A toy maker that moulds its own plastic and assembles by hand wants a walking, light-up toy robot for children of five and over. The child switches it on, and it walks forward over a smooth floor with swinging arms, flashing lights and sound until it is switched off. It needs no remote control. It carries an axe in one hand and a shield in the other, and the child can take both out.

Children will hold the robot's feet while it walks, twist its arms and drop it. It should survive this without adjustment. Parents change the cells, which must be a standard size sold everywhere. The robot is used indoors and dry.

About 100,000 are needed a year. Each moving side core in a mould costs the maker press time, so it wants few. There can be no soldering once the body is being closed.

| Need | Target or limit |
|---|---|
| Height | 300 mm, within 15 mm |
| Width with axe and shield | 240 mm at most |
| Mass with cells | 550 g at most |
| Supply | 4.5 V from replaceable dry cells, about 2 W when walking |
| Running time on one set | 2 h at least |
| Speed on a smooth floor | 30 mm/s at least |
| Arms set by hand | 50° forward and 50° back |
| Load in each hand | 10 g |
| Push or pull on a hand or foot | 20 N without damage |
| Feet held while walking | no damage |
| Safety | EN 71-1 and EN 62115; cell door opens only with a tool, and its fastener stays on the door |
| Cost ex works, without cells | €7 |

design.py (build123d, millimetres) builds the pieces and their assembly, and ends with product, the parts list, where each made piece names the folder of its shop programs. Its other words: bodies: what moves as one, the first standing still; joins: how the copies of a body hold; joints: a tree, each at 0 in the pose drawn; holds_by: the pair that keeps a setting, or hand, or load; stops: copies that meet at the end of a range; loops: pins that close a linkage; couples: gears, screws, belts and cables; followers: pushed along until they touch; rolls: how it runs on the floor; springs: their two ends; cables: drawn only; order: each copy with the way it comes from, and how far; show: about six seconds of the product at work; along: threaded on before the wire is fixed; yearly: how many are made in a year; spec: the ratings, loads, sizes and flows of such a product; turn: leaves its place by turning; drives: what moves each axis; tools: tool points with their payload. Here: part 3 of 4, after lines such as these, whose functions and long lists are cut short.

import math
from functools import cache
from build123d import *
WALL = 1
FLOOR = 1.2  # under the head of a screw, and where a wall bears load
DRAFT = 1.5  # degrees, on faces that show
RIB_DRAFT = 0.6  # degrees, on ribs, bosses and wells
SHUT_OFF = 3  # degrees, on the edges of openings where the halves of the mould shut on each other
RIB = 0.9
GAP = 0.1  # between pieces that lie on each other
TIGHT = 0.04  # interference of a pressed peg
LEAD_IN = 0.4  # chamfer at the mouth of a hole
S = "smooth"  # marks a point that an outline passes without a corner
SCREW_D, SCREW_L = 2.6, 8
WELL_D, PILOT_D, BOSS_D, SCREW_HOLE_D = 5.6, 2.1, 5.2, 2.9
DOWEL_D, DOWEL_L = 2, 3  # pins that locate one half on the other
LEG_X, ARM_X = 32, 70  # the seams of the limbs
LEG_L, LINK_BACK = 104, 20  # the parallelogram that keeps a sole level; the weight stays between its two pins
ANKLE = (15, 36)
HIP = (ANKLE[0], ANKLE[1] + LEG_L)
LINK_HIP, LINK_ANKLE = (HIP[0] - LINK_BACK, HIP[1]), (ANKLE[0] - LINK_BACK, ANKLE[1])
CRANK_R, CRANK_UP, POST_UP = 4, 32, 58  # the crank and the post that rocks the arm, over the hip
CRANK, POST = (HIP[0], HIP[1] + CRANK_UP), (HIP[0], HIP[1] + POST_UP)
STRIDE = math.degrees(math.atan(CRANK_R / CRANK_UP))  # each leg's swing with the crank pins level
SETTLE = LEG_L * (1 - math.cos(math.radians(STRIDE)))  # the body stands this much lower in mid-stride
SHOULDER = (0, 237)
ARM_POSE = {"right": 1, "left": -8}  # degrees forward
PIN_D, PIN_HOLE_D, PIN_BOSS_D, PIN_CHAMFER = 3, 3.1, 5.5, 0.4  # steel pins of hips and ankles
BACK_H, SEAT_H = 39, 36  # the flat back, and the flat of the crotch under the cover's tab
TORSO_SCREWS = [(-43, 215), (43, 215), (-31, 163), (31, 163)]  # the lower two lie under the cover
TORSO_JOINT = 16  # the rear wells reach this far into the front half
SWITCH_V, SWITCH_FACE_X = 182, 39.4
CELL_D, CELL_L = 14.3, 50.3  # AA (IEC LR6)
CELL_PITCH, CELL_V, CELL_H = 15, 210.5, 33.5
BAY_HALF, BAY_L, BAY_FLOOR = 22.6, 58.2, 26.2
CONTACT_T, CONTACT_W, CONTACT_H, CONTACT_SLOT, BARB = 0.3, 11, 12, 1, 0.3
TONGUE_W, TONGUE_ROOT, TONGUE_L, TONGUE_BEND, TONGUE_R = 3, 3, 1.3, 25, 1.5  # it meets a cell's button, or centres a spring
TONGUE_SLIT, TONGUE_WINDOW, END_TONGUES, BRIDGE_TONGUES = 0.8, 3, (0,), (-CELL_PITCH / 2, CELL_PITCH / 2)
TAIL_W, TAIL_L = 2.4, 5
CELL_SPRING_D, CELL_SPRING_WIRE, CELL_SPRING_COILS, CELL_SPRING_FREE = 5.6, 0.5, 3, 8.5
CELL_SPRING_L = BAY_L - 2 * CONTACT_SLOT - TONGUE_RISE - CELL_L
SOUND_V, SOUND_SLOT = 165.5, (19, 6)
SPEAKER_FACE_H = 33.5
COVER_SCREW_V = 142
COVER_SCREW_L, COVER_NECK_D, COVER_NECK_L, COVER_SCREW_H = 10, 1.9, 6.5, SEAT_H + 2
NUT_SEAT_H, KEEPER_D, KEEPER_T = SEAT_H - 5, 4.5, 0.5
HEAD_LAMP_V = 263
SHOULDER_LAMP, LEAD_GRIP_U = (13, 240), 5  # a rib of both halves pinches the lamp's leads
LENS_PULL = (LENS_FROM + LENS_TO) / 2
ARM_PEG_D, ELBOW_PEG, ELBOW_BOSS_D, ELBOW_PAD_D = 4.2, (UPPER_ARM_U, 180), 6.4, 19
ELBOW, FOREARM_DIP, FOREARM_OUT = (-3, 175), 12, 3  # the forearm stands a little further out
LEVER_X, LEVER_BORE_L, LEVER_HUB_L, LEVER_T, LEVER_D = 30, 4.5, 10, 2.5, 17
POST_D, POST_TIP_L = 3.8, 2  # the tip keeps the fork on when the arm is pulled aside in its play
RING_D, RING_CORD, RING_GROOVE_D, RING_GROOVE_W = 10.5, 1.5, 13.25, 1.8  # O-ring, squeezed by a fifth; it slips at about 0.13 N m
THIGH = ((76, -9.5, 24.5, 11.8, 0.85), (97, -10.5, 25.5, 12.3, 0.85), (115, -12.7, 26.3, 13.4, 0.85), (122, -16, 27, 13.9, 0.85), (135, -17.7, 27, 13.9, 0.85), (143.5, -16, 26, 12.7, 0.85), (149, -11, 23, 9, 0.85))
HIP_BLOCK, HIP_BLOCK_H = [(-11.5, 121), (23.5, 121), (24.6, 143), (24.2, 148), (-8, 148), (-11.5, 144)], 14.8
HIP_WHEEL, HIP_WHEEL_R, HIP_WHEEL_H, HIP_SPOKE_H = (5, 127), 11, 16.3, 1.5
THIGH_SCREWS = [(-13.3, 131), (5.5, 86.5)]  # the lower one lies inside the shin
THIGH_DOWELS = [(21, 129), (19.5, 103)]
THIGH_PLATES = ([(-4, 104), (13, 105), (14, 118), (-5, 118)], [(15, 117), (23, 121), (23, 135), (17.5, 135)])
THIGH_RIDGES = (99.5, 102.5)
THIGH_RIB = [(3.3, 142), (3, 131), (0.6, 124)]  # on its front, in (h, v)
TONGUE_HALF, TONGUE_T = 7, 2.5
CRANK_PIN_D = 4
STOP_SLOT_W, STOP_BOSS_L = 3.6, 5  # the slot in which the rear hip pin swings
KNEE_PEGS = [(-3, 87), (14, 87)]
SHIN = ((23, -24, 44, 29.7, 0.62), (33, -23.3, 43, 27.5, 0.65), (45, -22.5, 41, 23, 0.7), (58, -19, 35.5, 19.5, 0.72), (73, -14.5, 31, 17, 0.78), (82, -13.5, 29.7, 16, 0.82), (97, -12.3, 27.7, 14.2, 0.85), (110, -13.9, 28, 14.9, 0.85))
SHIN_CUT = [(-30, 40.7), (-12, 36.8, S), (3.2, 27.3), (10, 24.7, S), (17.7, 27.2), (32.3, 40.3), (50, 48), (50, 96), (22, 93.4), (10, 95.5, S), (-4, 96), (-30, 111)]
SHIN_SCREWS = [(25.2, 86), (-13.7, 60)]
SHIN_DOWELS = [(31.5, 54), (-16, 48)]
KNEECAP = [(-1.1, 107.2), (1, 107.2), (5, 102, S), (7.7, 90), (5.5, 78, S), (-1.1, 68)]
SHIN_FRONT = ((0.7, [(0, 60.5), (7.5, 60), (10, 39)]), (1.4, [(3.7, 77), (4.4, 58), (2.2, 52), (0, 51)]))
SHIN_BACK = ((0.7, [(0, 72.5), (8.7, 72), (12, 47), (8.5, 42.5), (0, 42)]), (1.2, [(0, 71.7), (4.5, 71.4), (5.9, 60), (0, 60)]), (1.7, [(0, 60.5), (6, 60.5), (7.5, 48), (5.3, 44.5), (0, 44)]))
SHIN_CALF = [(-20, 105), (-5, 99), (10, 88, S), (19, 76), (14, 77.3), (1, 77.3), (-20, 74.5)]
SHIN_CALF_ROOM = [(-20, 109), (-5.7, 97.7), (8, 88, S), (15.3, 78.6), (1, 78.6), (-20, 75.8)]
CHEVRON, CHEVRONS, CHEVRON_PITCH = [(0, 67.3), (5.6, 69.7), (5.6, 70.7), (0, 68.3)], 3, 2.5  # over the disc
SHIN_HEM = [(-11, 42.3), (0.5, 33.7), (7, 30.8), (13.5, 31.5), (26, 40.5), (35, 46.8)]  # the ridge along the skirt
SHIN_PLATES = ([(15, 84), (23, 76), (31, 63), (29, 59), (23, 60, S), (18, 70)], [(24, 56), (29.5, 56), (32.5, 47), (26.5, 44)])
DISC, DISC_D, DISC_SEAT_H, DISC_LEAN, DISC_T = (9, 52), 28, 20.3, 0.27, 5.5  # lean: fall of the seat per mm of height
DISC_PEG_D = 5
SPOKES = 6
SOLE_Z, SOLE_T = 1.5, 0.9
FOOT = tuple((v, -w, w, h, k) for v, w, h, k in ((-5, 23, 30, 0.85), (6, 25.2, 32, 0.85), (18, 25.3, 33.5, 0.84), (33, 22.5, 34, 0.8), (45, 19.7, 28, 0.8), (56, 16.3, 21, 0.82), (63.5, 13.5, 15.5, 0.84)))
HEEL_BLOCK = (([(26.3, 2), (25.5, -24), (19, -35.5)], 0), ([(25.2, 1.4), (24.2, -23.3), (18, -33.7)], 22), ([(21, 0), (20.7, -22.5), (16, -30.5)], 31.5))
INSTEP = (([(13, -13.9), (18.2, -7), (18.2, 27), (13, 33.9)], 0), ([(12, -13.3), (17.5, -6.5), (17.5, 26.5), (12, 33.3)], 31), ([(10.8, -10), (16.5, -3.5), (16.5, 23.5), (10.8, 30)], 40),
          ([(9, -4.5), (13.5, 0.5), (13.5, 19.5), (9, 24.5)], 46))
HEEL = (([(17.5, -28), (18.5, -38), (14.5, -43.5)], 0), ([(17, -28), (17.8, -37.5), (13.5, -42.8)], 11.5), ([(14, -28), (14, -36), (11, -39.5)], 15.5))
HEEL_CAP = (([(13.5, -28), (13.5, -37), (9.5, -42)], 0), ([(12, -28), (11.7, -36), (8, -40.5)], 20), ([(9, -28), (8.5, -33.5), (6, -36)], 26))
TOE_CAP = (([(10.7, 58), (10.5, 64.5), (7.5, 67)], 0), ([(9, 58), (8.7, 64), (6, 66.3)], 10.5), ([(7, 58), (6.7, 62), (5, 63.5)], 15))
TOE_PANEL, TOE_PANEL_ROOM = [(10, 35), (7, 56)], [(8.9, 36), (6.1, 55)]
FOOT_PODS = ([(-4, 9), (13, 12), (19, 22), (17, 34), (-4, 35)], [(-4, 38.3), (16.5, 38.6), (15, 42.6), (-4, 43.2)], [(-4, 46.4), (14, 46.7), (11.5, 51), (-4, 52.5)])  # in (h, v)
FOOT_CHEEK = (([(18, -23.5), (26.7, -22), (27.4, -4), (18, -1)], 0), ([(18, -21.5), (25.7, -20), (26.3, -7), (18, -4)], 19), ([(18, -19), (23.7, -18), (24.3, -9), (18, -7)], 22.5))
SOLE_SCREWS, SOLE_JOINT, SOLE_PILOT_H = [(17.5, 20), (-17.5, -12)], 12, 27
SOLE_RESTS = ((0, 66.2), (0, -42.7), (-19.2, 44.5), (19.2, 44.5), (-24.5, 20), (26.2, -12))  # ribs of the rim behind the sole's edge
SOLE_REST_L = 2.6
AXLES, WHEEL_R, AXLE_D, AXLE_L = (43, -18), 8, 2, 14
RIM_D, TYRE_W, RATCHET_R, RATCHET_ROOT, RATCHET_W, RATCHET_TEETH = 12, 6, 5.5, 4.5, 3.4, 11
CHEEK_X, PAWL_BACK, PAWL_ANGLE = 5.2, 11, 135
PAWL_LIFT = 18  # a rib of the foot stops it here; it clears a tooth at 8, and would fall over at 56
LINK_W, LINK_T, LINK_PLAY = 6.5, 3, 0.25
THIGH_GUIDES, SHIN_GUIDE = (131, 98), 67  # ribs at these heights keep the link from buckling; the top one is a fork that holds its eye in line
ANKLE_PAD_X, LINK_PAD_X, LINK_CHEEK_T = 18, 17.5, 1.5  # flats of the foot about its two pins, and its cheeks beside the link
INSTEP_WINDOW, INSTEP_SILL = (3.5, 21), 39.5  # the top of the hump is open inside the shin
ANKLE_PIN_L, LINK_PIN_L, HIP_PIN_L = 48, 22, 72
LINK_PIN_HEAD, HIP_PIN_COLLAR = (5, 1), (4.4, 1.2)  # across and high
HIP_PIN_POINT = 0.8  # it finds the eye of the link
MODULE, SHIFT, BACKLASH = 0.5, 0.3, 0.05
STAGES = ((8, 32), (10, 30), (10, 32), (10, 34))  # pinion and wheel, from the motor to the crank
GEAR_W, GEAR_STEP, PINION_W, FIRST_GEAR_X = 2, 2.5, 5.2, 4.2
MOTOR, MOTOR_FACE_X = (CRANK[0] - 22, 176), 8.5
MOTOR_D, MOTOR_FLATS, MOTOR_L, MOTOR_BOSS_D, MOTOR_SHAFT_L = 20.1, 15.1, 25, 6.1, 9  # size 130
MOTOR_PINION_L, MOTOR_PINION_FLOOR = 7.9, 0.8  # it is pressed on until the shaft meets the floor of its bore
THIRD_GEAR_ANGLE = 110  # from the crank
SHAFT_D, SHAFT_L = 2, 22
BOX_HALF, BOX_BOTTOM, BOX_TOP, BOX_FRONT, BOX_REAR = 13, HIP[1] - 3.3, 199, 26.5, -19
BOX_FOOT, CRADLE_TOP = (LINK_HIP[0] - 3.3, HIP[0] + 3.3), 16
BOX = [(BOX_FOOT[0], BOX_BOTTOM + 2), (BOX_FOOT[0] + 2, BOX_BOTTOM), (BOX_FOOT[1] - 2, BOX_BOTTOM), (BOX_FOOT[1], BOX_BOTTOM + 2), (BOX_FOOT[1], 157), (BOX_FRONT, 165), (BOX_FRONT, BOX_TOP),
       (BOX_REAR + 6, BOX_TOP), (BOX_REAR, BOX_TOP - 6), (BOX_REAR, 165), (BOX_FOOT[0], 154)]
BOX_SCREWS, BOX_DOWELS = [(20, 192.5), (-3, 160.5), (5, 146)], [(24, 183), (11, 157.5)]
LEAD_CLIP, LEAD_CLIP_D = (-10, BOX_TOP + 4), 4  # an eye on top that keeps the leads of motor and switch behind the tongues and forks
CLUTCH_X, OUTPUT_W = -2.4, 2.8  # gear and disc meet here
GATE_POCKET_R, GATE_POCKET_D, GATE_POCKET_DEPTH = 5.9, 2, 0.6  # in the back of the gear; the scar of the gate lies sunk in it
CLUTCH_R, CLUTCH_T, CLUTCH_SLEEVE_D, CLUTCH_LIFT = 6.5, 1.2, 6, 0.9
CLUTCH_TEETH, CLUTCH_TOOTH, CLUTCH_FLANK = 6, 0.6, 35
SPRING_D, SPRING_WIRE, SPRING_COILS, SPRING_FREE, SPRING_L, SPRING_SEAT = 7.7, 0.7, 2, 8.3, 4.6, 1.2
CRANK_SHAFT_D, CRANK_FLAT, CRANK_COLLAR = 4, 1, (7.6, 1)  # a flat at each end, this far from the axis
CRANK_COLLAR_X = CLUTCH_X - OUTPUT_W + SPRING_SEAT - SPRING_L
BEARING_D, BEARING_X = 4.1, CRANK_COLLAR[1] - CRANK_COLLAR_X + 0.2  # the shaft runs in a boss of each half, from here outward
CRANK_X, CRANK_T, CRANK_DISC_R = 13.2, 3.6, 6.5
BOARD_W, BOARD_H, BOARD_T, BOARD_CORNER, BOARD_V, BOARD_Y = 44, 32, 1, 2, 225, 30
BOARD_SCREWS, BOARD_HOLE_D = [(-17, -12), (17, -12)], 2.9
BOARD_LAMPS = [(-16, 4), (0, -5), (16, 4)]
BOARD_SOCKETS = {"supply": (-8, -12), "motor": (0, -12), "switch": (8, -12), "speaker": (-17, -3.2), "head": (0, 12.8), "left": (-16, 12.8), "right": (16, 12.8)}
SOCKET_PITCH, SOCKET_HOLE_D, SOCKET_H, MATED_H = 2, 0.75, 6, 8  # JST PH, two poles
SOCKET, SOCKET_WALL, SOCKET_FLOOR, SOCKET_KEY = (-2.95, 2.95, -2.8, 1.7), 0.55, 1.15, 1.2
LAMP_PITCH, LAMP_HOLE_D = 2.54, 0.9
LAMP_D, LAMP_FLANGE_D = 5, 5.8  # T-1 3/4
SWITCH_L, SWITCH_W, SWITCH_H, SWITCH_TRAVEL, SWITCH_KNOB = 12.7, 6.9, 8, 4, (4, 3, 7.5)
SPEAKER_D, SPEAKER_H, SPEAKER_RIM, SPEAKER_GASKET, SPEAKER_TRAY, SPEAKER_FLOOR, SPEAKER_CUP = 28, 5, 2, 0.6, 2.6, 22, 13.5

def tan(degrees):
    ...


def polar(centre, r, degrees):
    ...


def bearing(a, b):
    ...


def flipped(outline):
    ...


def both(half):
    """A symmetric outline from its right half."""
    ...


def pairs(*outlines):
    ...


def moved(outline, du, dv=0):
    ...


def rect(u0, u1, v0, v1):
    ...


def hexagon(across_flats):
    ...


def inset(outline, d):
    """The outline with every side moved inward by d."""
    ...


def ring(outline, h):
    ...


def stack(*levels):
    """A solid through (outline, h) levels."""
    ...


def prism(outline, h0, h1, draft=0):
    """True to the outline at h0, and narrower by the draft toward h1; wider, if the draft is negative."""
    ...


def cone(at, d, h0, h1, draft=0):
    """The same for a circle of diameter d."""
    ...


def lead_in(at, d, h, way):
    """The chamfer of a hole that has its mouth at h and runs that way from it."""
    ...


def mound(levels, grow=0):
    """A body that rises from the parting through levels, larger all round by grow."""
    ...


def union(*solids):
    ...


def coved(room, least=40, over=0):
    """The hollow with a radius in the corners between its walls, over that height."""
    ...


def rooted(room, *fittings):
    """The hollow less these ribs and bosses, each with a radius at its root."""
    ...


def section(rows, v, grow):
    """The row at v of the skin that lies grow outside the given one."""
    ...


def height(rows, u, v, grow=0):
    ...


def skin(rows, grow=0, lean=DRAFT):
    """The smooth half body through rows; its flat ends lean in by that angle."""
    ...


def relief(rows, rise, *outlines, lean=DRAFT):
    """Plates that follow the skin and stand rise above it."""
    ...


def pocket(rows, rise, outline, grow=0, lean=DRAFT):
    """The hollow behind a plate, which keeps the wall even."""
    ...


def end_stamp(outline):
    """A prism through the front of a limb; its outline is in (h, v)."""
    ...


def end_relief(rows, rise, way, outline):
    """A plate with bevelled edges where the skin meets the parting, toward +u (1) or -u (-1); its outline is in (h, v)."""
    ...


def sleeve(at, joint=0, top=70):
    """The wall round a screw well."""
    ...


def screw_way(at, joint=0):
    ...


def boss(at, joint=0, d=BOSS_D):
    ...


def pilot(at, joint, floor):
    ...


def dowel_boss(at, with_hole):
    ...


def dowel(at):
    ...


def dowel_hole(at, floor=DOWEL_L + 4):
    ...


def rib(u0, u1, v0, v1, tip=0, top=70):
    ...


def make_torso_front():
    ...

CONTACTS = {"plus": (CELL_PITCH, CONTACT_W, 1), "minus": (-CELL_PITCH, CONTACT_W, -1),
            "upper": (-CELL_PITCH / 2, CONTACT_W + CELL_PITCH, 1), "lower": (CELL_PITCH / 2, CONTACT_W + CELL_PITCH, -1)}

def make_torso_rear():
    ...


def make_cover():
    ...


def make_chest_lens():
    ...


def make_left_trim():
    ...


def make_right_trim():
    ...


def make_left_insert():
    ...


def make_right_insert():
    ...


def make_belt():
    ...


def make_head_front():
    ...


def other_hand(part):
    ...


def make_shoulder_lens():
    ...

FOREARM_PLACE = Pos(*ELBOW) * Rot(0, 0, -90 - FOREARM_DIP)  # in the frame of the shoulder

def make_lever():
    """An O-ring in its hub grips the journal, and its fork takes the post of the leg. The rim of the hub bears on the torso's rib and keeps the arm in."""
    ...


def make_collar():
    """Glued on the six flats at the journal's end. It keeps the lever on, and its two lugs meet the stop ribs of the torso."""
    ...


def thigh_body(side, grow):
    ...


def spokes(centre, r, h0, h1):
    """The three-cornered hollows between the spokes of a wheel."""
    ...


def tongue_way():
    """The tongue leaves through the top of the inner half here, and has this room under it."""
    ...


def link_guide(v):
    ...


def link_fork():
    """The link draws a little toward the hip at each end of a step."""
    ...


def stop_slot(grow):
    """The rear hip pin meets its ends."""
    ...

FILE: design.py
def thigh_half(side):
    inner = side == "inner"
    fittings = [*[boss(at) if inner else sleeve(at) for at in THIGH_SCREWS], *[dowel_boss(at, inner) for at in THIGH_DOWELS], boss(HIP, d=PIN_BOSS_D), link_fork(), link_guide(THIGH_GUIDES[1])]
    if inner:
        tip = HIP_BLOCK_H - STOP_BOSS_L
        fittings += [prism(stop_slot(1.6), tip, 20, -RIB_DRAFT), rib(LINK_HIP[0] - 2, LINK_HIP[0] + 2.4, HIP[1] + 4, 150, tip), rib(HIP[0], 26, HIP[1] - 4, 150, HIP_BLOCK_H - TONGUE_T)]
    with BuildPart() as half:
        add(thigh_body(side, 0))
        add(relief(THIGH, 0.5, *[[(-14, v + 3), (17, v), (17, v + 1.3), (-14, v + 4.3)] for v in THIGH_RIDGES], *([] if inner else [moved(THIGH_PLATES[0], 0, 3.5), THIGH_PLATES[1]])))
        add(end_relief(THIGH, 0.8, 1, both(THIGH_RIB)))
        if not inner:
            add(cone(HIP_WHEEL, 2 * HIP_WHEEL_R, 10, HIP_WHEEL_H, 3))
            add(spokes(HIP_WHEEL, HIP_WHEEL_R, HIP_WHEEL_H - HIP_SPOKE_H, 20), mode=Mode.SUBTRACT)
        add(thigh_body(side, -WALL).cut(*fittings), mode=Mode.SUBTRACT)
        split(bisect_by=Plane.XY)
        add([cone(at, ARM_PEG_D + 2 * GAP, 5, 20) for at in KNEE_PEGS], mode=Mode.SUBTRACT)
        if inner:
            add(tongue_way(), mode=Mode.SUBTRACT)
            with BuildSketch(Plane.XY.offset(HIP_BLOCK_H)):
                add(Face(ring([(HIP[0] + TONGUE_HALF, HIP[1] - 4), (HIP[0] + TONGUE_HALF, CRANK[1] + 6), (HIP[0] + 3.5, POST[1]), (HIP[0], POST[1] + 3.5, S),
                               (HIP[0] - 3.5, POST[1]), (HIP[0] - TONGUE_HALF, CRANK[1] + 6), (HIP[0] - TONGUE_HALF, HIP[1] - 4)], 0)))
                with Locations(CRANK):
                    SlotCenterToCenter(2 * CRANK_R + 0.4, CRANK_PIN_D + 0.2, rotation=90, mode=Mode.SUBTRACT)
                with Locations((HIP[0], CRANK[1] + 15)):
                    SlotOverall(12, 4.5, rotation=90, mode=Mode.SUBTRACT)
            extrude(amount=TONGUE_T, dir=(0, 0, -1))
            past_fork = LEG_X - LEVER_X - LEVER_T - 1
            add([cone(POST, POST_D, past_fork, HIP_BLOCK_H - 1, -RIB_DRAFT), cone(POST, POST_D, past_fork, past_fork - POST_TIP_L, DRAFT)])
            add([cone(HIP, PIN_HOLE_D, HIP_BLOCK_H + 1, HIP_BLOCK_H - 4), cone(HIP, PIN_HOLE_D, HIP_BLOCK_H - 4, -1, -RIB_DRAFT), lead_in(HIP, PIN_HOLE_D, HIP_BLOCK_H, -1)], mode=Mode.SUBTRACT)
            add([prism(stop_slot(0), HIP_BLOCK_H + 0.5, 8, -RIB_DRAFT), *[pilot(at, 0, height(THIGH, *at, -WALL)) for at in THIGH_SCREWS], *[dowel_hole(at, height(THIGH, *at, -WALL) - 1) for at in THIGH_DOWELS]], mode=Mode.SUBTRACT)
        else:
            tip = HIP_PIN_L / 2 - LEG_X + 0.7
            add([dowel(at) for at in THIGH_DOWELS])
            add([cone(HIP, PIN_HOLE_D, -1, tip), cone(HIP, PIN_HOLE_D, tip, height(THIGH, *HIP, -WALL) - 0.5, 1), lead_in(HIP, PIN_HOLE_D, 0, 1), *[screw_way(at) for at in THIGH_SCREWS]], mode=Mode.SUBTRACT)
    return half.part


@cache
def make_right_outer_thigh():
    return thigh_half("outer")


@cache
def make_left_inner_thigh():
    return thigh_half("inner")


def make_left_outer_thigh():
    return other_hand(make_right_outer_thigh())


def make_right_inner_thigh():
    return other_hand(make_left_inner_thigh())


def leaning(d, h0, h1, at=DISC):
    """A round slab between two faces that lean with the flare of the shin."""
    def face(h):
        return Plane((*at, h), z_dir=(0, DISC_LEAN, 1))

    return cone(at, d, h0 - 10, h1 + 10).split(face(h0), Keep.TOP).split(face(h1), Keep.BOTTOM)


def shin_room(grow=0):
    return union(skin(SHIN, grow - WALL), pocket(SHIN, 0.9, SHIN_CALF_ROOM, grow))


@cache
def shin_blank():
    """What the inner and the outer half have alike. The ankle's boss reaches in to the flat of the foot."""
    ankle_face = ANKLE_PAD_X + 0.25
    with BuildPart() as blank:
        add(skin(SHIN))
        add(relief(SHIN, 0.9, SHIN_CALF, *SHIN_PLATES))
        add(relief(SHIN, 0.5, SHIN_HEM + moved(SHIN_HEM, 0, -2)[::-1], *[moved(both(CHEVRON), DISC[0] - 1.5, i * CHEVRON_PITCH) for i in range(CHEVRONS)]))
        add([end_relief(SHIN, rise, way, both(half)) for way, plates in ((1, SHIN_FRONT), (-1, SHIN_BACK)) for rise, half in plates])
        add(prism(SHIN_CUT, -3, 60, SHUT_OFF), mode=Mode.INTERSECT)
        add(skin(SHIN, 1.9) & end_stamp(KNEECAP))
        knee = [cone(at, ARM_PEG_D, 8.8, 40, -RIB_DRAFT) for at in KNEE_PEGS]
        add(shin_room().cut(leaning(DISC_D + 0.3 + 2 * WALL, DISC_SEAT_H - WALL, 40), cone(ANKLE, PIN_BOSS_D + 0.5, ankle_face, 40, -DRAFT), link_guide(SHIN_GUIDE), *knee), mode=Mode.SUBTRACT)
        split(bisect_by=Plane.XY)
        add([leaning(DISC_D + 0.3, DISC_SEAT_H, 40), cone(DISC, DISC_PEG_D + 0.3, 10, 40), cone(ANKLE, PIN_HOLE_D, ankle_face, ANKLE_PIN_L / 2 + 0.3), lead_in(ANKLE, PIN_HOLE_D, ankle_face, 1)], mode=Mode.SUBTRACT)
        add([cone(polar(DISC, 8.3, a), 7, 10, 40) for a in range(0, 360, 60)], mode=Mode.SUBTRACT)  # windows under the disc
    return blank.part


def shin_half(side):
    inner = side == "inner"
    fittings = [*[sleeve(at) if inner else boss(at) for at in SHIN_SCREWS], *[dowel_boss(at, not inner) for at in SHIN_DOWELS]]
    with BuildPart() as half:
        add(shin_blank())
        add([fitting & skin(SHIN, -WALL / 2) for fitting in fittings])
        if inner:
            add([dowel(at) for at in SHIN_DOWELS])
            add([screw_way(at) for at in SHIN_SCREWS], mode=Mode.SUBTRACT)
        else:
            add([*[pilot(at, 0, height(SHIN, *at, -WALL) - 0.5) for at in SHIN_SCREWS], *[dowel_hole(at, height(SHIN, *at, -WALL) - 1.5) for at in SHIN_DOWELS]], mode=Mode.SUBTRACT)
    return half.part


@cache
def make_right_outer_shin():
    return shin_half("outer")


@cache
def make_left_inner_shin():
    return shin_half("inner")


def make_left_outer_shin():
    return other_hand(make_right_outer_shin())


def make_right_inner_shin():
    return other_hand(make_left_inner_shin())


DISC_TILT = math.degrees(math.atan(DISC_LEAN))


def make_ankle_disc():
    """A spoked wheel, drawn lying on its seat, with a tapered peg that centres it."""
    r, web = DISC_D / 2 - 0.1, DISC_T - 2.1
    with BuildPart() as wheel:
        with BuildSketch(Plane.XZ):
            Polygon((0, web), (r - 2.6, web), (r - 1, 0), (r, 0), (r - 0.3, DISC_T - 2.5), (r - 2.2, DISC_T), (0, DISC_T), align=None)
        revolve(axis=Axis.Z)
        add(spokes((0, 0), r - 1.5, web + WALL, 10), mode=Mode.SUBTRACT)
        with Locations((0, 0, DISC_T - 1)):
            with PolarLocations(r, 2 * SPOKES, 15):
                Box(3.2, 1.1, 2, mode=Mode.SUBTRACT)  # the tread
        add([cone((0, 0), DISC_PEG_D, 0, web + 0.5), cone((0, 0), DISC_PEG_D, 0, -2, DISC_TILT)])
        add(cone((0, 0), DISC_PEG_D - 2.9, -2, web), mode=Mode.SUBTRACT)
    return wheel.part


# ---- Feet ----
def foot_blocks(grow):
    blocks = [mound([(both(outline), h) for outline, h in levels], grow) for levels in (INSTEP, HEEL_BLOCK, HEEL, HEEL_CAP, TOE_CAP)]
    return [skin(FOOT, grow, 5), *blocks, mound(FOOT_CHEEK, grow), mound([(flipped(outline), h) for outline, h in FOOT_CHEEK], grow)]


AXLE_H, ANKLE_H = WHEEL_R - SOLE_Z, ANKLE[1] - SOLE_Z
BED_W = AXLE_D + 0.2
BED_TOP = AXLE_H + BED_W / 2
PAWL_CROWN = polar((PAWL_BACK, 0), RATCHET_R + 1.3, PAWL_ANGLE + 1)  # from its pivot


def axle_beds():
    """Each lies wholly in the sole, and a flat bearer of the foot closes it."""
    r, half = BED_W / 2, AXLE_L / 2 + 0.2
    bed = [(-r, AXLE_H), (0, AXLE_H - r, S), (r, AXLE_H), (r, BED_TOP - 0.3), (r + 0.4, BED_TOP + 0.1), (-r - 0.4, BED_TOP + 0.1), (-r, BED_TOP - 0.3)]
    return [Plane.YZ * prism(moved(bed, v), -half, half) for axle in AXLES for v in (axle, axle - PAWL_BACK)]


def cheeks():
    return pairs(*[rect(CHEEK_X, AXLE_L / 2 + 0.2 + RIB, v - 2.4, v + 2.4) for axle in AXLES for v in (axle, axle - PAWL_BACK)])


def bearers(axle):
    """Two ribs on the beds of a wheel and its pawl, and the bar between them that stops the pawl."""
    x = CHEEK_X + 0.4
    v, h = polar((axle - PAWL_BACK, AXLE_H), math.hypot(*PAWL_CROWN), bearing((0, 0), PAWL_CROWN) + PAWL_LIFT)
    return [*[prism(o, BED_TOP, 70, -RIB_DRAFT) for o in pairs(rect(x, x + RIB, axle - PAWL_BACK - 1.8, axle + 1.8))], rib(-x - 0.5, x + 0.5, v - FLOOR / 2, v + FLOOR / 2, h)]


def ankle_holes(way):
    """What is cored from that side: the ankle pin's hole, and from +x the link pin's too."""
    side = Plane((0, 0, ANKLE_H), x_dir=(0, 1, 0), z_dir=(way, 0, 0))
    holes = [(ANKLE[0], PIN_HOLE_D, ANKLE_PAD_X, ANKLE_PAD_X - 4)] + [(LINK_ANKLE[0], PIN_D - TIGHT, LINK_PAD_X, LINK_PAD_X - LINK_PIN_L)] * (way > 0)
    return [side * union(cone((v, 0), d, end, 30), lead_in((v, 0), d, face + 0.05, -1), cone((v, 0), d + 2 * LEAD_IN + 0.1, face + 0.1, 30)) for v, d, face, end in holes]


def ankle_pads():
    """The flats between the shin's bosses, and the one under the head of the link pin."""
    flats = (rect(-ANKLE_PAD_X, ANKLE_PAD_X, ANKLE[0] - 3.5, ANKLE[0] + 3.5), rect(10, LINK_PAD_X - 0.05, LINK_ANKLE[0] - 2.8, LINK_ANKLE[0] + 2.8))
    return [prism(outline, ANKLE_H + 3, ANKLE_H - 9, -RIB_DRAFT) for outline in flats]


def ankle_lugs():
    """They lengthen the holes of the ankle pin inside the flats."""
    return [prism(o, ANKLE_H - 3, 70, -RIB_DRAFT) for o in pairs(rect(ANKLE_PAD_X - 3.2, ANKLE_PAD_X, ANKLE[0] - 2.8, ANKLE[0] + 2.8))]


def instep_window():
    return prism(rect(-20, 20, *INSTEP_WINDOW), INSTEP_SILL, 60, -SHUT_OFF)


def link_slot():
    half = LINK_T / 2 + LINK_PLAY
    return prism(rect(-half, half, LINK_ANKLE[0] - 5.2, LINK_ANKLE[0] + 5.2), INSTEP[-1][1] + 1, ANKLE_H - 5, -RIB_DRAFT)


def link_cheeks():
    """They carry the pin close beside the link, and a bulkhead ties them to the sides."""
    half, front = LINK_T / 2 + LINK_PLAY + LINK_CHEEK_T, LINK_ANKLE[0] + 5.8
    return [rib(-half, half, LINK_ANKLE[0] - 8.5, front + 0.5, ANKLE_H - 4), rib(-24, 24, front, front + RIB, ANKLE_H - 4)]


def sole_rest(u, v):
    across, along = (SOLE_REST_L, FLOOR / 2) if u else (FLOOR / 2, SOLE_REST_L)
    return rib(u - across, u + across, v - along, v + along, SOLE_T)


def foot_room(grow=0):
    return union(*[block if grow else coved(block, 10) for block in foot_blocks(grow - WALL)], pocket(FOOT, 1.6, both(TOE_PANEL_ROOM), grow, 5))


def make_foot():
    toe, heel = (bearers(axle) for axle in AXLES)
    *rests, cheek_rest = (sole_rest(*at) for at in SOLE_RESTS)
    room = rooted(foot_room(), union(*toe), heel[2], *link_cheeks(), *ankle_lugs(), *rests).cut(*heel[:2], cheek_rest, *[boss(at, SOLE_JOINT) for at in SOLE_SCREWS])
    with BuildPart() as foot:
        add([union(*foot_blocks(0)), *ankle_pads()])
        add([end_relief(FOOT, 0.7, way, pod) for way in (-1, 1) for pod in FOOT_PODS])
        add(relief(FOOT, 1.6, both(TOE_PANEL), lean=5))
        add(room, mode=Mode.SUBTRACT)
        split(bisect_by=Plane.XY)
        add([*ankle_holes(1), *ankle_holes(-1), link_slot(), *[pilot(at, SOLE_JOINT, SOLE_PILOT_H) for at in SOLE_SCREWS]], mode=Mode.SUBTRACT)
        add(instep_window(), mode=Mode.SUBTRACT)
    return foot.part


def sole_wells(grow):
    return [cone(at, WELL_D + 2 * grow, SOLE_JOINT - FLOOR + grow, -1, -RIB_DRAFT) for at in SOLE_SCREWS]


def make_sole():
    edge = [(section(FOOT, v, -WALL)[1] - 0.45, v) for v in (4, 10, 18, 33, 45, 54, 61)]
    outline = both([(13.6, -42), (17, -37.5), (16.6, -34), (18.1, -34), (24.1, -23.5), (24.1, -20.8), (25.3, -20.6), (25.9, -5.4), (24.5, -5), (24.7, 0.5), (22.9, 0.5), edge[0], *[(*p, S) for p in edge[1:-1]], edge[-1], (8.8, 61), (8.8, 63.8), (6.6, 65.5)])
    with BuildPart() as sole:
        add(prism(outline, 0, SOLE_T))
        add([prism(o, SOLE_T, BED_TOP, RIB_DRAFT) for o in cheeks()] + [cone(at, WELL_D + 2 * RIB, SOLE_JOINT, SOLE_T, -RIB_DRAFT) for at in SOLE_SCREWS])
        add([*axle_beds(), *sole_wells(0), *[cone(at, SCREW_HOLE_D, 0, 20) for at in SOLE_SCREWS], *[prism(rect(-CHEEK_X, CHEEK_X, v - 7, v + 7), -1, SOLE_T) for v in AXLES]], mode=Mode.SUBTRACT)
    return sole.part


def make_link():
    with BuildPart() as link:
        with BuildSketch():
            with Locations((0, -LEG_L / 2)):
                SlotCenterToCenter(LEG_L, LINK_W, rotation=90)
            with Locations((0, 0), (0, -LEG_L)):
                Circle(PIN_HOLE_D / 2, mode=Mode.SUBTRACT)
        extrude(amount=LINK_T / 2, both=True)
        add([lead_in((0, v), PIN_HOLE_D, way * LINK_T / 2, -way) for v in (0, -LEG_L) for way in (-1, 1)], mode=Mode.SUBTRACT)
    return link.part


WHEEL_HALF = CHEEK_X - 0.2
RATCHET_H = WHEEL_HALF - 0.4 - RATCHET_W


def make_wheel():
    """A rim for the tyre and a ratchet beside it; u is forward and v up."""
    step = 360 / RATCHET_TEETH
    with BuildPart() as wheel:
        add(cone((0, 0), RIM_D, RATCHET_H, RATCHET_H - TYRE_W))
        add(cone((0, 0), RIM_D - 2 * WALL, RATCHET_H - TYRE_W, RATCHET_H - 1, 1), mode=Mode.SUBTRACT)
        with BuildSketch(Plane.XY.offset(RATCHET_H)):
            Polygon(*[polar((0, 0), r, PAWL_ANGLE + i * step + a) for i in range(RATCHET_TEETH) for r, a in ((RATCHET_R, -5), (RATCHET_R, -1), (RATCHET_ROOT, -1))], align=None)
        extrude(amount=RATCHET_W)
        add(cone((0, 0), 2 * (RATCHET_ROOT - WALL), RATCHET_H + RATCHET_W, RATCHET_H + 0.3, 1), mode=Mode.SUBTRACT)
        add(cone((0, 0), AXLE_D + 2.4, -WHEEL_HALF, WHEEL_HALF))
        add(cone((0, 0), AXLE_D + 0.15, -10, 10), mode=Mode.SUBTRACT)
    return wheel.part


def make_tyre():
    with BuildPart() as tyre:
        add(cone((0, 0), 2 * WHEEL_R, 0, TYRE_W))
        fillet(tyre.edges().filter_by(GeomType.CIRCLE), 0.6)
        add(cone((0, 0), RIM_D - 0.4, 0, TYRE_W), mode=Mode.SUBTRACT)  # stretched on
    return tyre.part


def make_pawl():
    """It lies on the ratchet by its weight, and props a tooth that would turn backward."""
    axle = (PAWL_BACK, 0)
    tip = polar(axle, RATCHET_ROOT + 0.16, PAWL_ANGLE + 1)
    with BuildPart() as pawl:
        with BuildSketch(Plane.XY.offset(RATCHET_H + 0.4)):
            Polygon((0, -1), polar(axle, RATCHET_R + 0.5, PAWL_ANGLE + 30), tip, PAWL_CROWN, (3, 4.3), (-0.8, 1), align=None)
        extrude(amount=RATCHET_W - 0.6)
        add([cone((0, 0), AXLE_D + 1.4, -WHEEL_HALF, WHEEL_HALF), cone((0, 0), AXLE_D, -AXLE_L / 2, AXLE_L / 2)])
    return pawl.part


def steel_pin(d, length, point=PIN_CHAMFER):
    with BuildPart() as pin:
        Cylinder(d / 2, length)
        chamfer(pin.edges().filter_by(GeomType.CIRCLE), point)
    return pin.part


def make_axle():
    return steel_pin(AXLE_D, AXLE_L)


def make_ankle_pin():
    return steel_pin(PIN_D, ANKLE_PIN_L)


def make_link_pin():
    """It is pressed into the foot up to its head."""
    with BuildPart() as pin:
        add(steel_pin(PIN_D, LINK_PIN_L))
        add([cone((0, 0), PIN_D, 0, LINK_PIN_L / 2), cone((0, 0), LINK_PIN_HEAD[0], LINK_PIN_L / 2, LINK_PIN_L / 2 + LINK_PIN_HEAD[1])])
    return pin.part


def make_hip_pin():
    """It is hardened and tempered to a yield of 900 MPa. Its collar lies between the halves of the gearbox."""
    with BuildPart() as pin:
        add(steel_pin(PIN_D, HIP_PIN_L, HIP_PIN_POINT))
        Cylinder(HIP_PIN_COLLAR[0] / 2, HIP_PIN_COLLAR[1])
    return pin.part


# ---- Gearbox ----
def centres(stage):
    return MODULE * sum(STAGES[stage]) / 2


def shaft_places():
    """Motor, three gear shafts and crank, in an arch over the motor."""
    first, third = polar(MOTOR, centres(0), 90), polar(CRANK, centres(3), THIRD_GEAR_ANGLE)
    span = math.dist(first, third)
    corner = math.degrees(math.acos((centres(1) ** 2 + span**2 - centres(2) ** 2) / (2 * centres(1) * span)))
    return [MOTOR, first, polar(first, centres(1), bearing(first, third) + corner), third, CRANK]


def gear_turns():
    """How each shaft stands so that its teeth mesh."""
    turns = [0]
    for stage in (3, 2, 1, 0):
        (pinion, wheel), line = STAGES[stage], bearing(SHAFTS[stage + 1], SHAFTS[stage])
        turns.insert(0, (line + 180 + 180 / pinion - wheel / pinion * (turns[0] - line)) % 360)
    return turns


SHAFTS = shaft_places()
GEAR_X = [FIRST_GEAR_X - i * GEAR_STEP for i in range(3)]  # the left face of each wheel


def teeth(count, shift):
    """The outline of an involute spur gear, 20 degrees, with a tooth on +u."""
    pitch = MODULE * count / 2
    base, foot, tip = pitch * math.cos(math.radians(20)), pitch - MODULE * (1.25 - shift), pitch + MODULE * (1 + shift)

    def half(r):
        involute = [math.tan(a) - a for a in (math.radians(20), math.acos(min(base / r, 1)))]
        return math.degrees((MODULE * (math.pi / 2 + 2 * shift * tan(20)) - BACKLASH) / (2 * pitch) + involute[0] - involute[1])

    start = max(base, foot)
    flank = [(foot,)] * (base > foot + 0.05) + [(start,), ((start + tip) / 2, S), (tip,)]
    return [(*polar((0, 0), r, 360 * i / count + way * half(r)), *mark) for i in range(count) for way in (-1, 1) for r, *mark in flank[::-way]]


def make_pinion():
    """Its bore has its floor at h = 0, and opens toward the motor."""
    mouth = MOTOR_PINION_FLOOR - MOTOR_PINION_L
    with BuildPart() as pinion:
        add(prism(teeth(STAGES[0][0], SHIFT), MOTOR_PINION_FLOOR, mouth))
        add([cone((0, 0), SHAFT_D - TIGHT, 0, mouth), cone((0, 0), SHAFT_D + 0.5, mouth, mouth + 0.5, 30)], mode=Mode.SUBTRACT)
    return pinion.part


def compound_gear(stage):
    with BuildPart() as gear:
        add(prism(teeth(STAGES[stage][1], -SHIFT), 0, GEAR_W))
        add(prism(teeth(STAGES[stage + 1][0], SHIFT), 0, -PINION_W))
        add(cone((0, 0), SHAFT_D + 0.1, -PINION_W, GEAR_W), mode=Mode.SUBTRACT)
    return gear.part


def make_large_gear():
    return compound_gear(0)


def make_middle_gear():
    return compound_gear(1)


def clutch_teeth(grow=0):
    """Radial ridges under h = 0, whose flanks lift the gear when the legs are held."""
    top = 0.4 + grow
    low, inner, outer = top + CLUTCH_TOOTH / tan(CLUTCH_FLANK), SPRING_D / 2 + 0.8 - 5 * grow, CLUTCH_R - 0.3 + 5 * grow
    ridge = stack((rect(inner, outer, -low, low), 0), (rect(inner, outer, -top, top), -CLUTCH_TOOTH - grow))
    return [Rot(0, 0, 360 * i / CLUTCH_TEETH) * ridge for i in range(CLUTCH_TEETH)]


GATE_POCKET = polar((0, 0), GATE_POCKET_R, 180 / CLUTCH_TEETH)  # between two grooves


def make_output_gear():
    with BuildPart() as gear:
        add(prism(teeth(STAGES[3][1], -SHIFT), 0, -OUTPUT_W))
        add([*clutch_teeth(0.04), cone((0, 0), CLUTCH_SLEEVE_D + 0.1, 0, -OUTPUT_W), cone((0, 0), SPRING_D + 0.3, -OUTPUT_W, SPRING_SEAT - OUTPUT_W)], mode=Mode.SUBTRACT)
        add(cone(GATE_POCKET, GATE_POCKET_D, -OUTPUT_W, GATE_POCKET_DEPTH - OUTPUT_W, 10), mode=Mode.SUBTRACT)
    return gear.part


def make_clutch_disc():
    """It is pressed on the knurl of the shaft until its sleeve meets the collar."""
    end = CRANK_COLLAR_X - CLUTCH_X
    with BuildPart() as clutch:
        add([cone((0, 0), 2 * CLUTCH_R, 0, CLUTCH_T), cone((0, 0), CLUTCH_SLEEVE_D, 0, -OUTPUT_W), cone((0, 0), CLUTCH_SLEEVE_D, -OUTPUT_W, end, 2), *clutch_teeth()])
        add([cone((0, 0), CRANK_SHAFT_D - TIGHT, end, CLUTCH_T), cone((0, 0), CRANK_SHAFT_D + 0.5, end, end + 0.6, 30)], mode=Mode.SUBTRACT)
    return clutch.part


def coil(d, wire, length):
    """The room that a coil spring takes."""
    with BuildPart() as spring:
        with BuildSketch():
            Circle(d / 2)
            Circle(d / 2 - wire, mode=Mode.SUBTRACT)
        extrude(amount=length)
    return spring.part


def make_clutch_spring():
    return coil(SPRING_D, SPRING_WIRE, SPRING_L)


def make_crank_shaft():
    """Its flats lie on opposite sides, so the cranks go on only half a turn apart, and stop at their shoulders."""
    end = CRANK_X + CRANK_T
    with BuildPart() as shaft:
        add([steel_pin(CRANK_SHAFT_D, 2 * end), cone((0, 0), CRANK_COLLAR[0], CRANK_COLLAR_X, CRANK_COLLAR_X - CRANK_COLLAR[1])])
        add([prism(rect(*sorted((way * CRANK_FLAT, way * CRANK_SHAFT_D)), -3, 3), way * CRANK_X, way * end) for way in (-1, 1)], mode=Mode.SUBTRACT)
    return shaft.part


def d_section(grow):
    r, flat = CRANK_SHAFT_D / 2 + grow, CRANK_FLAT + grow
    half = math.sqrt(r * r - flat * flat)
    return [(flat, -half), (flat, half), (-r, 0, S)]


def make_crank():
    with BuildPart() as crank:
        add([cone((0, 0), 2 * CRANK_DISC_R, 0, CRANK_T, DRAFT), cone((CRANK_R, 0), CRANK_PIN_D, CRANK_T, CRANK_T + TONGUE_T + 1.2)])
        chamfer(crank.edges().group_by(Axis.Z)[-1], 0.7)
        add(prism(d_section(-TIGHT / 2), 0, CRANK_T), mode=Mode.SUBTRACT)
        add(stack((d_section(0.3), 0), (d_section(-TIGHT / 2), 0.3)), mode=Mode.SUBTRACT)
    return crank.part


def make_gear_shaft():
    return steel_pin(SHAFT_D, SHAFT_L)


def gearbox_body(grow):
    return prism(inset(BOX, -grow), 0 if grow == 0 else -1, BOX_HALF + grow, RIB_DRAFT)


def motor_can(grow, h0, h1, draft=0):
    """The section of a 130 motor, flats up and down."""
    r, flat = MOTOR_D / 2 + grow, MOTOR_FLATS / 2 + grow
    side = [(math.sqrt(r * r - flat * flat), -flat), (r, 0, S), (math.sqrt(r * r - flat * flat), flat)]
    return prism(moved(both(side), *MOTOR), h0, h1, draft)


def box_boss(at, d, tip, draft=RIB_DRAFT):
    return cone(at, d, tip, BOX_HALF - 0.5, -draft)


def shaft_seat(at, tip):
    """The blind hole for a gear shaft in a boss that ends at tip."""
    depth = SHAFT_L / 2 + 0.2
    return [cone(at, SHAFT_D + 0.03, depth, tip - 1, -RIB_DRAFT), lead_in(at, SHAFT_D + 0.03, tip, 1)]


def gearbox_shell(*bosses):
    """A half with these bosses, and what both have alike: the crank's bearing, the bosses of hip pins and dowels, and the eye for the leads."""
    pins, collar = (HIP, LINK_HIP), HIP_PIN_COLLAR[1] / 2 + GAP
    u, v = LEAD_CLIP
    with BuildPart() as half:
        add([gearbox_body(0), prism([(u - 5, BOX_TOP - 2), (u + 5, BOX_TOP - 0.5), (u + 3.5, v + 3.5), (u - 3.5, v + 3.5)], 0, FLOOR)])
        room = gearbox_body(-WALL).cut(*[box_boss(at, PIN_BOSS_D, collar, DRAFT) for at in pins], *[box_boss(at, DOWEL_D + 2 * RIB, 0) for at in BOX_DOWELS])
        add(rooted(coved(room), box_boss(CRANK, BEARING_D + 3, BEARING_X), *bosses), mode=Mode.SUBTRACT)
        add([cone(CRANK, BEARING_D, 0, 20), lead_in(CRANK, BEARING_D, BEARING_X, 1), cone(LEAD_CLIP, LEAD_CLIP_D, -1, 2), prism(rect(u - 0.5, u + 0.5, v, v + 5), -1, 2)], mode=Mode.SUBTRACT)
        for at in pins:
            add([cone(at, PIN_HOLE_D, BOX_HALF - 5, 20), cone(at, PIN_HOLE_D, BOX_HALF - 5, collar, -RIB_DRAFT), lead_in(at, PIN_D, collar, 1)], mode=Mode.SUBTRACT)
    return half.part


def make_right_gearbox():
    """The half with the motor's cradle. Each gear bears on a boss, or on a post beside the wheel that crosses there."""
    tops = [x + GEAR_W + 0.2 for x in GEAR_X]
    tips = list(zip(SHAFTS[1:4], (tops[0], tops[0] + 0.2, tops[2])))
    cradle_in, cradle_out = (motor_can(FLOOR, BOX_HALF - 0.5, h, RIB_DRAFT) for h in (MOTOR_FACE_X - FLOOR, CRADLE_TOP))
    tie = rib(BOX_REAR + WALL / 2, MOTOR[0], MOTOR[1] - 5, MOTOR[1] + 5, MOTOR_FACE_X - FLOOR, BOX_HALF - 0.5)  # it joins the cradle to the wall
    cradle_boss, *bosses = (box_boss(at, 4.3, tip) for at, tip in tips)
    with BuildPart() as half:
        add(gearbox_shell(union(cradle_in, tie), *bosses, *[box_boss(at, BOSS_D, 0) for at in BOX_SCREWS]))
        add([cradle_out, cradle_boss, box_boss(polar(SHAFTS[2], 2.9, 90), 2.4, tops[1]), *[dowel(at) for at in BOX_DOWELS]])
        add([motor_can(-TIGHT, MOTOR_FACE_X, 20, -RIB_DRAFT), motor_can(0.05, CRADLE_TOP - LEAD_IN, CRADLE_TOP + 0.1, -30), cone(MOTOR, MOTOR_BOSS_D + 0.1, 5, 10)], mode=Mode.SUBTRACT)
        add([*[hole for at, tip in tips for hole in shaft_seat(at, tip)], *[pilot(at, 0, BOX_HALF - WALL) for at in BOX_SCREWS]], mode=Mode.SUBTRACT)
    return half.part


def gearbox_lid():
    """A ring round the clutch spring ends the output gear's lift."""
    tips = [(at, PINION_W - x + 0.2) for at, x in zip(SHAFTS[1:4], GEAR_X)]
    stop_ring = box_boss(CRANK, 12.4, OUTPUT_W - CLUTCH_X + CLUTCH_LIFT) - cone(CRANK, 10.2, BOX_HALF, 0, -RIB_DRAFT)
    with BuildPart() as half:
        add(gearbox_shell(*[box_boss(at, 4.3, tip) for at, tip in tips], *[sleeve(at, 0, BOX_HALF - 0.5) for at in BOX_SCREWS], stop_ring))
        add([*[hole for at, tip in tips for hole in shaft_seat(at, tip)], *[screw_way(at) for at in BOX_SCREWS], *[dowel_hole(at, BOX_HALF - WALL) for at in BOX_DOWELS]], mode=Mode.SUBTRACT)
    return half.part


def make_left_gearbox():
    return other_hand(gearbox_lid())


# ---- Battery contacts: u across the bay, v out of it, h toward the cell ----
def contact_outline(tongues, tail):
    half = (CONTACT_W + tongues[-1] - tongues[0]) / 2
    return both([(TAIL_W / 2, -TAIL_L), (TAIL_W / 2, 0)] * tail + [(half, 0), (half, 4), (half + BARB, 6), (half, 6.3), (half, CONTACT_H)])

def contact(tongues, tail):
    root_v, r = CONTACT_H - TONGUE_ROOT, TONGUE_R
    with BuildPart() as plate:
        with BuildSketch():
            Polygon(*contact_outline(tongues, tail), align=None)
            with Locations(*[(u, root_v) for u in tongues]):
                Rectangle(TONGUE_W + 2 * TONGUE_SLIT, TONGUE_WINDOW, align=(Align.CENTER, Align.MAX), mode=Mode.SUBTRACT)
        extrude(amount=CONTACT_T)
        centre = (root_v, CONTACT_T + r)
        arcs = [[polar(centre, radius, -90 - TONGUE_BEND * t) for t in (0, 0.5, 1)] for radius in (r, r + CONTACT_T)]
        tips = [polar(arc[2], TONGUE_L, 180 - TONGUE_BEND) for arc in arcs]
        side = [arcs[0][0], (*arcs[0][1], S), arcs[0][2], *tips, arcs[1][2], (*arcs[1][1], S), arcs[1][0]]
        add([Plane.YZ.offset(u) * prism(side, -TONGUE_W / 2, TONGUE_W / 2) for u in tongues])
    return plate.part


def make_end_contact():
    return contact(END_TONGUES, True)


def make_bridge_contact():
    return contact(BRIDGE_TONGUES, False)


def make_cell_spring():
    return coil(CELL_SPRING_D, CELL_SPRING_WIRE, CELL_SPRING_L)


def make_board():
    """The bare board; its parts stand toward the back, its lamps toward the chest lens."""
    with BuildPart() as board:
        with BuildSketch():
            RectangleRounded(BOARD_W, BOARD_H, BOARD_CORNER)
            with Locations(*BOARD_SCREWS):
                Circle(BOARD_HOLE_D / 2, mode=Mode.SUBTRACT)
            for places, pitch, d in ((BOARD_LAMPS, LAMP_PITCH, LAMP_HOLE_D), (BOARD_SOCKETS.values(), SOCKET_PITCH, SOCKET_HOLE_D)):
                with Locations(*places):
                    with GridLocations(pitch, 1, 2, 1):
                        Circle(d / 2, mode=Mode.SUBTRACT)
        extrude(amount=BOARD_T)
    return board.part


# ---- Bought ----
def turned(*profile):
    with BuildPart() as piece:
        with BuildSketch(Plane.XZ):
            Polygon(*profile, align=None)
        revolve(axis=Axis.Z)
    return piece.part


def pan_screw(d, shank):
    with BuildPart() as screw:
        add(turned((0, 2.1), (1.5, 2.1), (2.2, 1.6), (2.47, 1), (2.47, 0), (d / 2, 0), *shank))
        for angle in (0, 90):
            add(Rot(0, 0, angle) * stack((rect(-1.35, 1.35, -0.3, 0.3), 2.1), (rect(-0.4, 0.4, -0.25, 0.25), 0.7)), mode=Mode.SUBTRACT)
    return screw.part


def make_screw():
    return pan_screw(SCREW_D, [(SCREW_D / 2, 2.08 - SCREW_L), (0.25, -SCREW_L), (0, -SCREW_L)])


def make_cover_screw():
    neck, tip = COVER_NECK_D / 2, -COVER_SCREW_L
    return pan_screw(COVER_NECK_D, [(neck, -COVER_NECK_L), (1.25, -COVER_NECK_L), (1.25, tip + 0.3), (0.95, tip), (0, tip)])


def make_nut():
    with BuildPart() as nut:
        add(prism(hexagon(5), 0, 2))
        Cylinder(1.25, 6, mode=Mode.SUBTRACT)
    return nut.part


def o_ring(bore, cord):
    with BuildPart() as rubber:
        Torus((bore + cord) / 2, cord / 2)
    return rubber.part


def make_friction_ring():
    return o_ring(RING_D, RING_CORD)


def make_keeper():
    """It is open toward +v."""
    with BuildPart() as clip:
        with BuildSketch():
            Circle(KEEPER_D / 2)
            Circle(COVER_NECK_D / 2, mode=Mode.SUBTRACT)
            Polygon((-0.8, 0), (0.8, 0), (0.8, 0.8), (1.3, 2.5), (-1.3, 2.5), (-0.8, 0.8), align=None, mode=Mode.SUBTRACT)
        extrude(amount=KEEPER_T)
    return clip.part


def make_cell():
    r = CELL_D / 2
    return turned((0, 0), (r - 0.4, 0), (r, 0.5), (r, 48.6), (r - 0.4, 49.1), (2.55, 49.1), (2.55, CELL_L), (0, CELL_L))


def make_lamp():
    with BuildPart() as lamp:
        add(cone((0, 0), LAMP_D, 0, 8.6))
        fillet(lamp.edges().group_by(Axis.Z)[-1], 2.4)
        add([cone((0, 0), LAMP_FLANGE_D, 0, 1), *[cone((u, 0), 0.6, 0, -3.2) for u in (-LAMP_PITCH / 2, LAMP_PITCH / 2)]])
    return lamp.part


def make_motor():
    with BuildPart() as motor:
        add(Pos(-MOTOR[0], -MOTOR[1]) * motor_can(0, 0, 5 - MOTOR_L))
        fillet(motor.faces().sort_by(Axis.Z)[-1].edges(), 0.9)
        add(Pos(-MOTOR[0], -MOTOR[1]) * motor_can(-0.5, 5 - MOTOR_L, -MOTOR_L))  # end cap
        add([cone((0, 0), MOTOR_BOSS_D, 0, 1.6), cone((0, 0), MOTOR_BOSS_D, -MOTOR_L, -MOTOR_L - 1.5), *[prism(rect(u - 0.2, u + 0.2, -1, 1), -MOTOR_L, -MOTOR_L - 3) for u in (-6.6, 6.6)]])
        add(cone((0, 0), SHAFT_D + 0.04, -2.6, 2), mode=Mode.SUBTRACT)
    return motor.part


def make_motor_shaft():
    return turned((0, -2.5), (1, -2.5), (1, MOTOR_SHAFT_L - 0.2), (0.8, MOTOR_SHAFT_L), (0, MOTOR_SHAFT_L))


def make_switch():
    with BuildPart() as switch:
        Box(SWITCH_L, SWITCH_W, SWITCH_H, align=(Align.CENTER, Align.CENTER, Align.MIN))
        with Locations((0, 0, SWITCH_H)):
            Box(SWITCH_KNOB[0] + SWITCH_TRAVEL + 0.2, SWITCH_KNOB[1] + 0.2, 2, mode=Mode.SUBTRACT)
        with Locations(*[(u, 0, -1.2) for u in (-4.7, 0, 4.7)]):
            Box(1.2, 0.4, 4)
    return switch.part


def make_switch_knob():
    with BuildPart() as knob:
        with Locations((0, 0, SWITCH_H - 0.95)):
            Box(*SWITCH_KNOB[:2], SWITCH_KNOB[2] + 0.95, align=(Align.CENTER, Align.CENTER, Align.MIN))
    return knob.part


def make_socket():
    """The slot in one side takes the key of the plug."""
    with BuildPart() as socket:
        add([prism(rect(*SOCKET), 0, SOCKET_H), *[prism(rect(u - 0.25, u + 0.25, -0.25, 0.25), 0, -3.4) for u in (-SOCKET_PITCH / 2, SOCKET_PITCH / 2)]])
        add([prism(inset(rect(*SOCKET), SOCKET_WALL), SOCKET_FLOOR, SOCKET_H), prism(rect(-SOCKET_KEY / 2 - GAP, SOCKET_KEY / 2 + GAP, 0, SOCKET[3]), SOCKET_FLOOR, SOCKET_H)], mode=Mode.SUBTRACT)
    return socket.part


def make_plug():
    with BuildPart() as plug:
        add(prism(inset(rect(*SOCKET), SOCKET_WALL - TIGHT / 4), SOCKET_FLOOR, MATED_H))
        chamfer(plug.edges().group_by(Axis.Z)[0], 0.3)
        add([prism(inset(rect(*SOCKET), 0.05), MATED_H - 1, MATED_H), prism(rect(-SOCKET_KEY / 2, SOCKET_KEY / 2, 0, SOCKET[3] - GAP), SOCKET_FLOOR + 1, MATED_H)])
    return plug.part


def make_speaker():
    r, mouth, floor, g = SPEAKER_D / 2, SPEAKER_D / 2 - SPEAKER_RIM - 0.8, SPEAKER_FLOOR / 2, -SPEAKER_GASKET
    with BuildPart() as basket:
        add(turned((0, -SPEAKER_TRAY), (floor, -SPEAKER_TRAY), (mouth, g), (r - SPEAKER_RIM, g), (r - SPEAKER_RIM, 0), (r, 0), (r, g - 0.5), (mouth + 0.5, g - 0.5), (floor + 0.4, -SPEAKER_TRAY - 0.5),
                   (SPEAKER_CUP / 2, -SPEAKER_TRAY - 0.5), (SPEAKER_CUP / 2, -SPEAKER_H), (0, -SPEAKER_H)))
        add([prism(rect(u - 1, u + 1, 7.5, 10.5), -SPEAKER_TRAY - 0.3, -SPEAKER_TRAY - 1.2) for u in (-1.4, 1.4)])  # solder tags
    return basket.part


def make_speaker_cone():
    rim, g, low = SPEAKER_D / 2 - SPEAKER_RIM, -SPEAKER_GASKET, 0.6 - SPEAKER_TRAY
    line = [(0, low + 1.2), (2.5, low + 0.9), (4.9, low), (rim - 2.8, g), (rim - 0.02, g)]
    return turned(*line, *moved(line, 0, 0.25)[::-1])


# ---- Places ----
REAR = Location(Plane.XZ)
FRONT = Location(Plane((0, 0, 0), x_dir=(-1, 0, 0), z_dir=(0, 1, 0)))
OVER = Rot(180, 0, 0)
HANDS = {"right": 1, "left": -1}


def body_place(place=Location()):
    return Pos(0, 0, -SETTLE) * place


def side_place(x):
    return body_place(Location(Plane.YZ.offset(x)))


def about(at, degrees):
    return Pos(*at) * Rot(0, 0, degrees) * Pos(-at[0], -at[1])


def spot(place, *point):
    return [round(c, 3) for c in (place * Pos(*point)).position]


SWING = {hand: -way * STRIDE for hand, way in HANDS.items()}
FRONT_SHELL, REAR_SHELL, MIDDLE = body_place(FRONT), body_place(REAR), side_place(0)
LEG = {hand: side_place(way * LEG_X) * about(HIP, SWING[hand]) for hand, way in HANDS.items()}
LINK = {hand: side_place(way * LEG_X) * Pos(*LINK_HIP) * Rot(0, 0, SWING[hand]) for hand, way in HANDS.items()}
STEP = {hand: LEG_L * math.sin(math.radians(SWING[hand])) for hand in HANDS}
FOOT_PLACE = {hand: Pos(way * LEG_X, STEP[hand], SOLE_Z) for hand, way in HANDS.items()}
FOOT_SIDE = {hand: Pos(0, STEP[hand]) * Location(Plane.YZ.offset(way * LEG_X)) for hand, way in HANDS.items()}
ARM = {hand: side_place(way * ARM_X) * about(SHOULDER, ARM_POSE[hand]) for hand, way in HANDS.items()}
HAND = {hand: ARM[hand] * FOREARM_PLACE * Pos(0, 0, way * FOREARM_OUT) for hand, way in HANDS.items()}
POST_AT = {hand: polar(HIP, POST_UP, 90 + SWING[hand]) for hand in HANDS}
LEVER_TURN = {hand: bearing(SHOULDER, POST_AT[hand]) + 90 for hand in HANDS}
WHEELS = [(hand, FOOT_SIDE[hand] * Pos(v, WHEEL_R)) for hand in HANDS for v in AXLES]
CELL_SEATS = [REAR_SHELL * Pos(i * CELL_PITCH, CELL_V, CELL_H) * Rot(-90 if i else 90, 0, 0) * Pos(0, 0, CONTACT_SLOT - BAY_L / 2) for i in (-1, 0, 1)]
BOARD_PLACE = REAR_SHELL * Pos(0, BOARD_V, -BOARD_Y)
SWITCH_PLACE = body_place(Location(Plane((SWITCH_H - SWITCH_FACE_X, 0, SWITCH_V), x_dir=(0, 0, 1), z_dir=(-1, 0, 0))))
SPEAKER_PLACE = REAR_SHELL * Pos(0, SOUND_V, SPEAKER_FACE_H)
MOTOR_PLACE = MIDDLE * Pos(*MOTOR, MOTOR_FACE_X) * OVER
HEAD_LAMP = REAR_SHELL * Pos(0, HEAD_LAMP_V) * Rot(-90, 0, 0)
ARM_LAMP = {hand: ARM[hand] * Pos(*SHOULDER_LAMP) * Rot(0, 90, 0) * Rot(0, 0, 90) for hand in HANDS}


def facing(way):
    """For a piece drawn toward +h that points toward that side, with v still up."""
    return Location() if way > 0 else Rot(0, 180, 0)


def screw_place(place, at, way, joint=0):
    """A screw whose well is in the half on that side of the parting."""
    return place * Pos(*at, way * (joint + FLOOR)) * facing(way)


def contact_place(name):
    u, _, end = CONTACTS[name]
    return REAR_SHELL * Pos(u, CELL_V + end * (BAY_L / 2 - CONTACT_SLOT + CONTACT_T), BAY_FLOOR) * Rot(90, 0, 0) * facing(end)


def disc_place(hand, way):
    return LEG[hand] * Pos(*DISC) * facing(way) * Pos(0, 0, DISC_SEAT_H) * Rot(-DISC_TILT, 0, 0)


def lens_place(hand):
    return ARM[hand] * Location(Plane((*SHOULDER, 0), x_dir=(0, 0, -1), z_dir=(*polar((0, 0), 1, LENS_PULL), 0)))


if __name__ == "__main__":
    turns = gear_turns()
    screw, cell, lamp, large_gear, crank, lever, collar = make_screw(), make_cell(), make_lamp(), make_large_gear(), make_crank(), make_lever(), make_collar()
    lens, ankle_disc, friction_ring, cell_spring, socket, plug = make_shoulder_lens(), make_ankle_disc(), make_friction_ring(), make_cell_spring(), make_socket(), make_plug()
    foot, sole, link, wheel, tyre, pawl, axle = make_foot(), make_sole(), make_link(), make_wheel(), make_tyre(), make_pawl(), make_axle()
    gear_shaft, hip_pin, ankle_pin, link_pin, end_contact, bridge_contact = make_gear_shaft(), make_hip_pin(), make_ankle_pin(), make_link_pin(), make_end_contact(), make_bridge_contact()
    assembly = Compound(children=[
        FRONT_SHELL * make_torso_front(),  # Torso front-1
        REAR_SHELL * make_torso_rear(),  # Torso rear-1
        *[screw_place(REAR_SHELL, at, 1, -TORSO_JOINT) * screw for at in TORSO_SCREWS],  # Torso screw
        REAR_SHELL * make_cover(),  # Battery cover-1
        REAR_SHELL * Pos(0, COVER_SCREW_V, COVER_SCREW_H) * make_cover_screw(),  # Cover screw-1
        REAR_SHELL * Pos(0, COVER_SCREW_V, NUT_SEAT_H - 2) * make_nut(),  # Cover nut-1
        REAR_SHELL * Pos(0, COVER_SCREW_V, SEAT_H - KEEPER_T - GAP) * make_keeper(),  # Screw keeper-1
        FRONT_SHELL * make_chest_lens(),  # Chest lens-1
        FRONT_SHELL * make_right_trim(),  # Right chest trim-1
        FRONT_SHELL * make_left_trim(),  # Left chest trim-1
        FRONT_SHELL * make_right_insert(),  # Right chest insert-1
        FRONT_SHELL * make_left_insert(),  # Left chest insert-1
        FRONT_SHELL * make_belt(),  # Belt plate-1
        FRONT_SHELL * make_head_front(),  # Head front-1
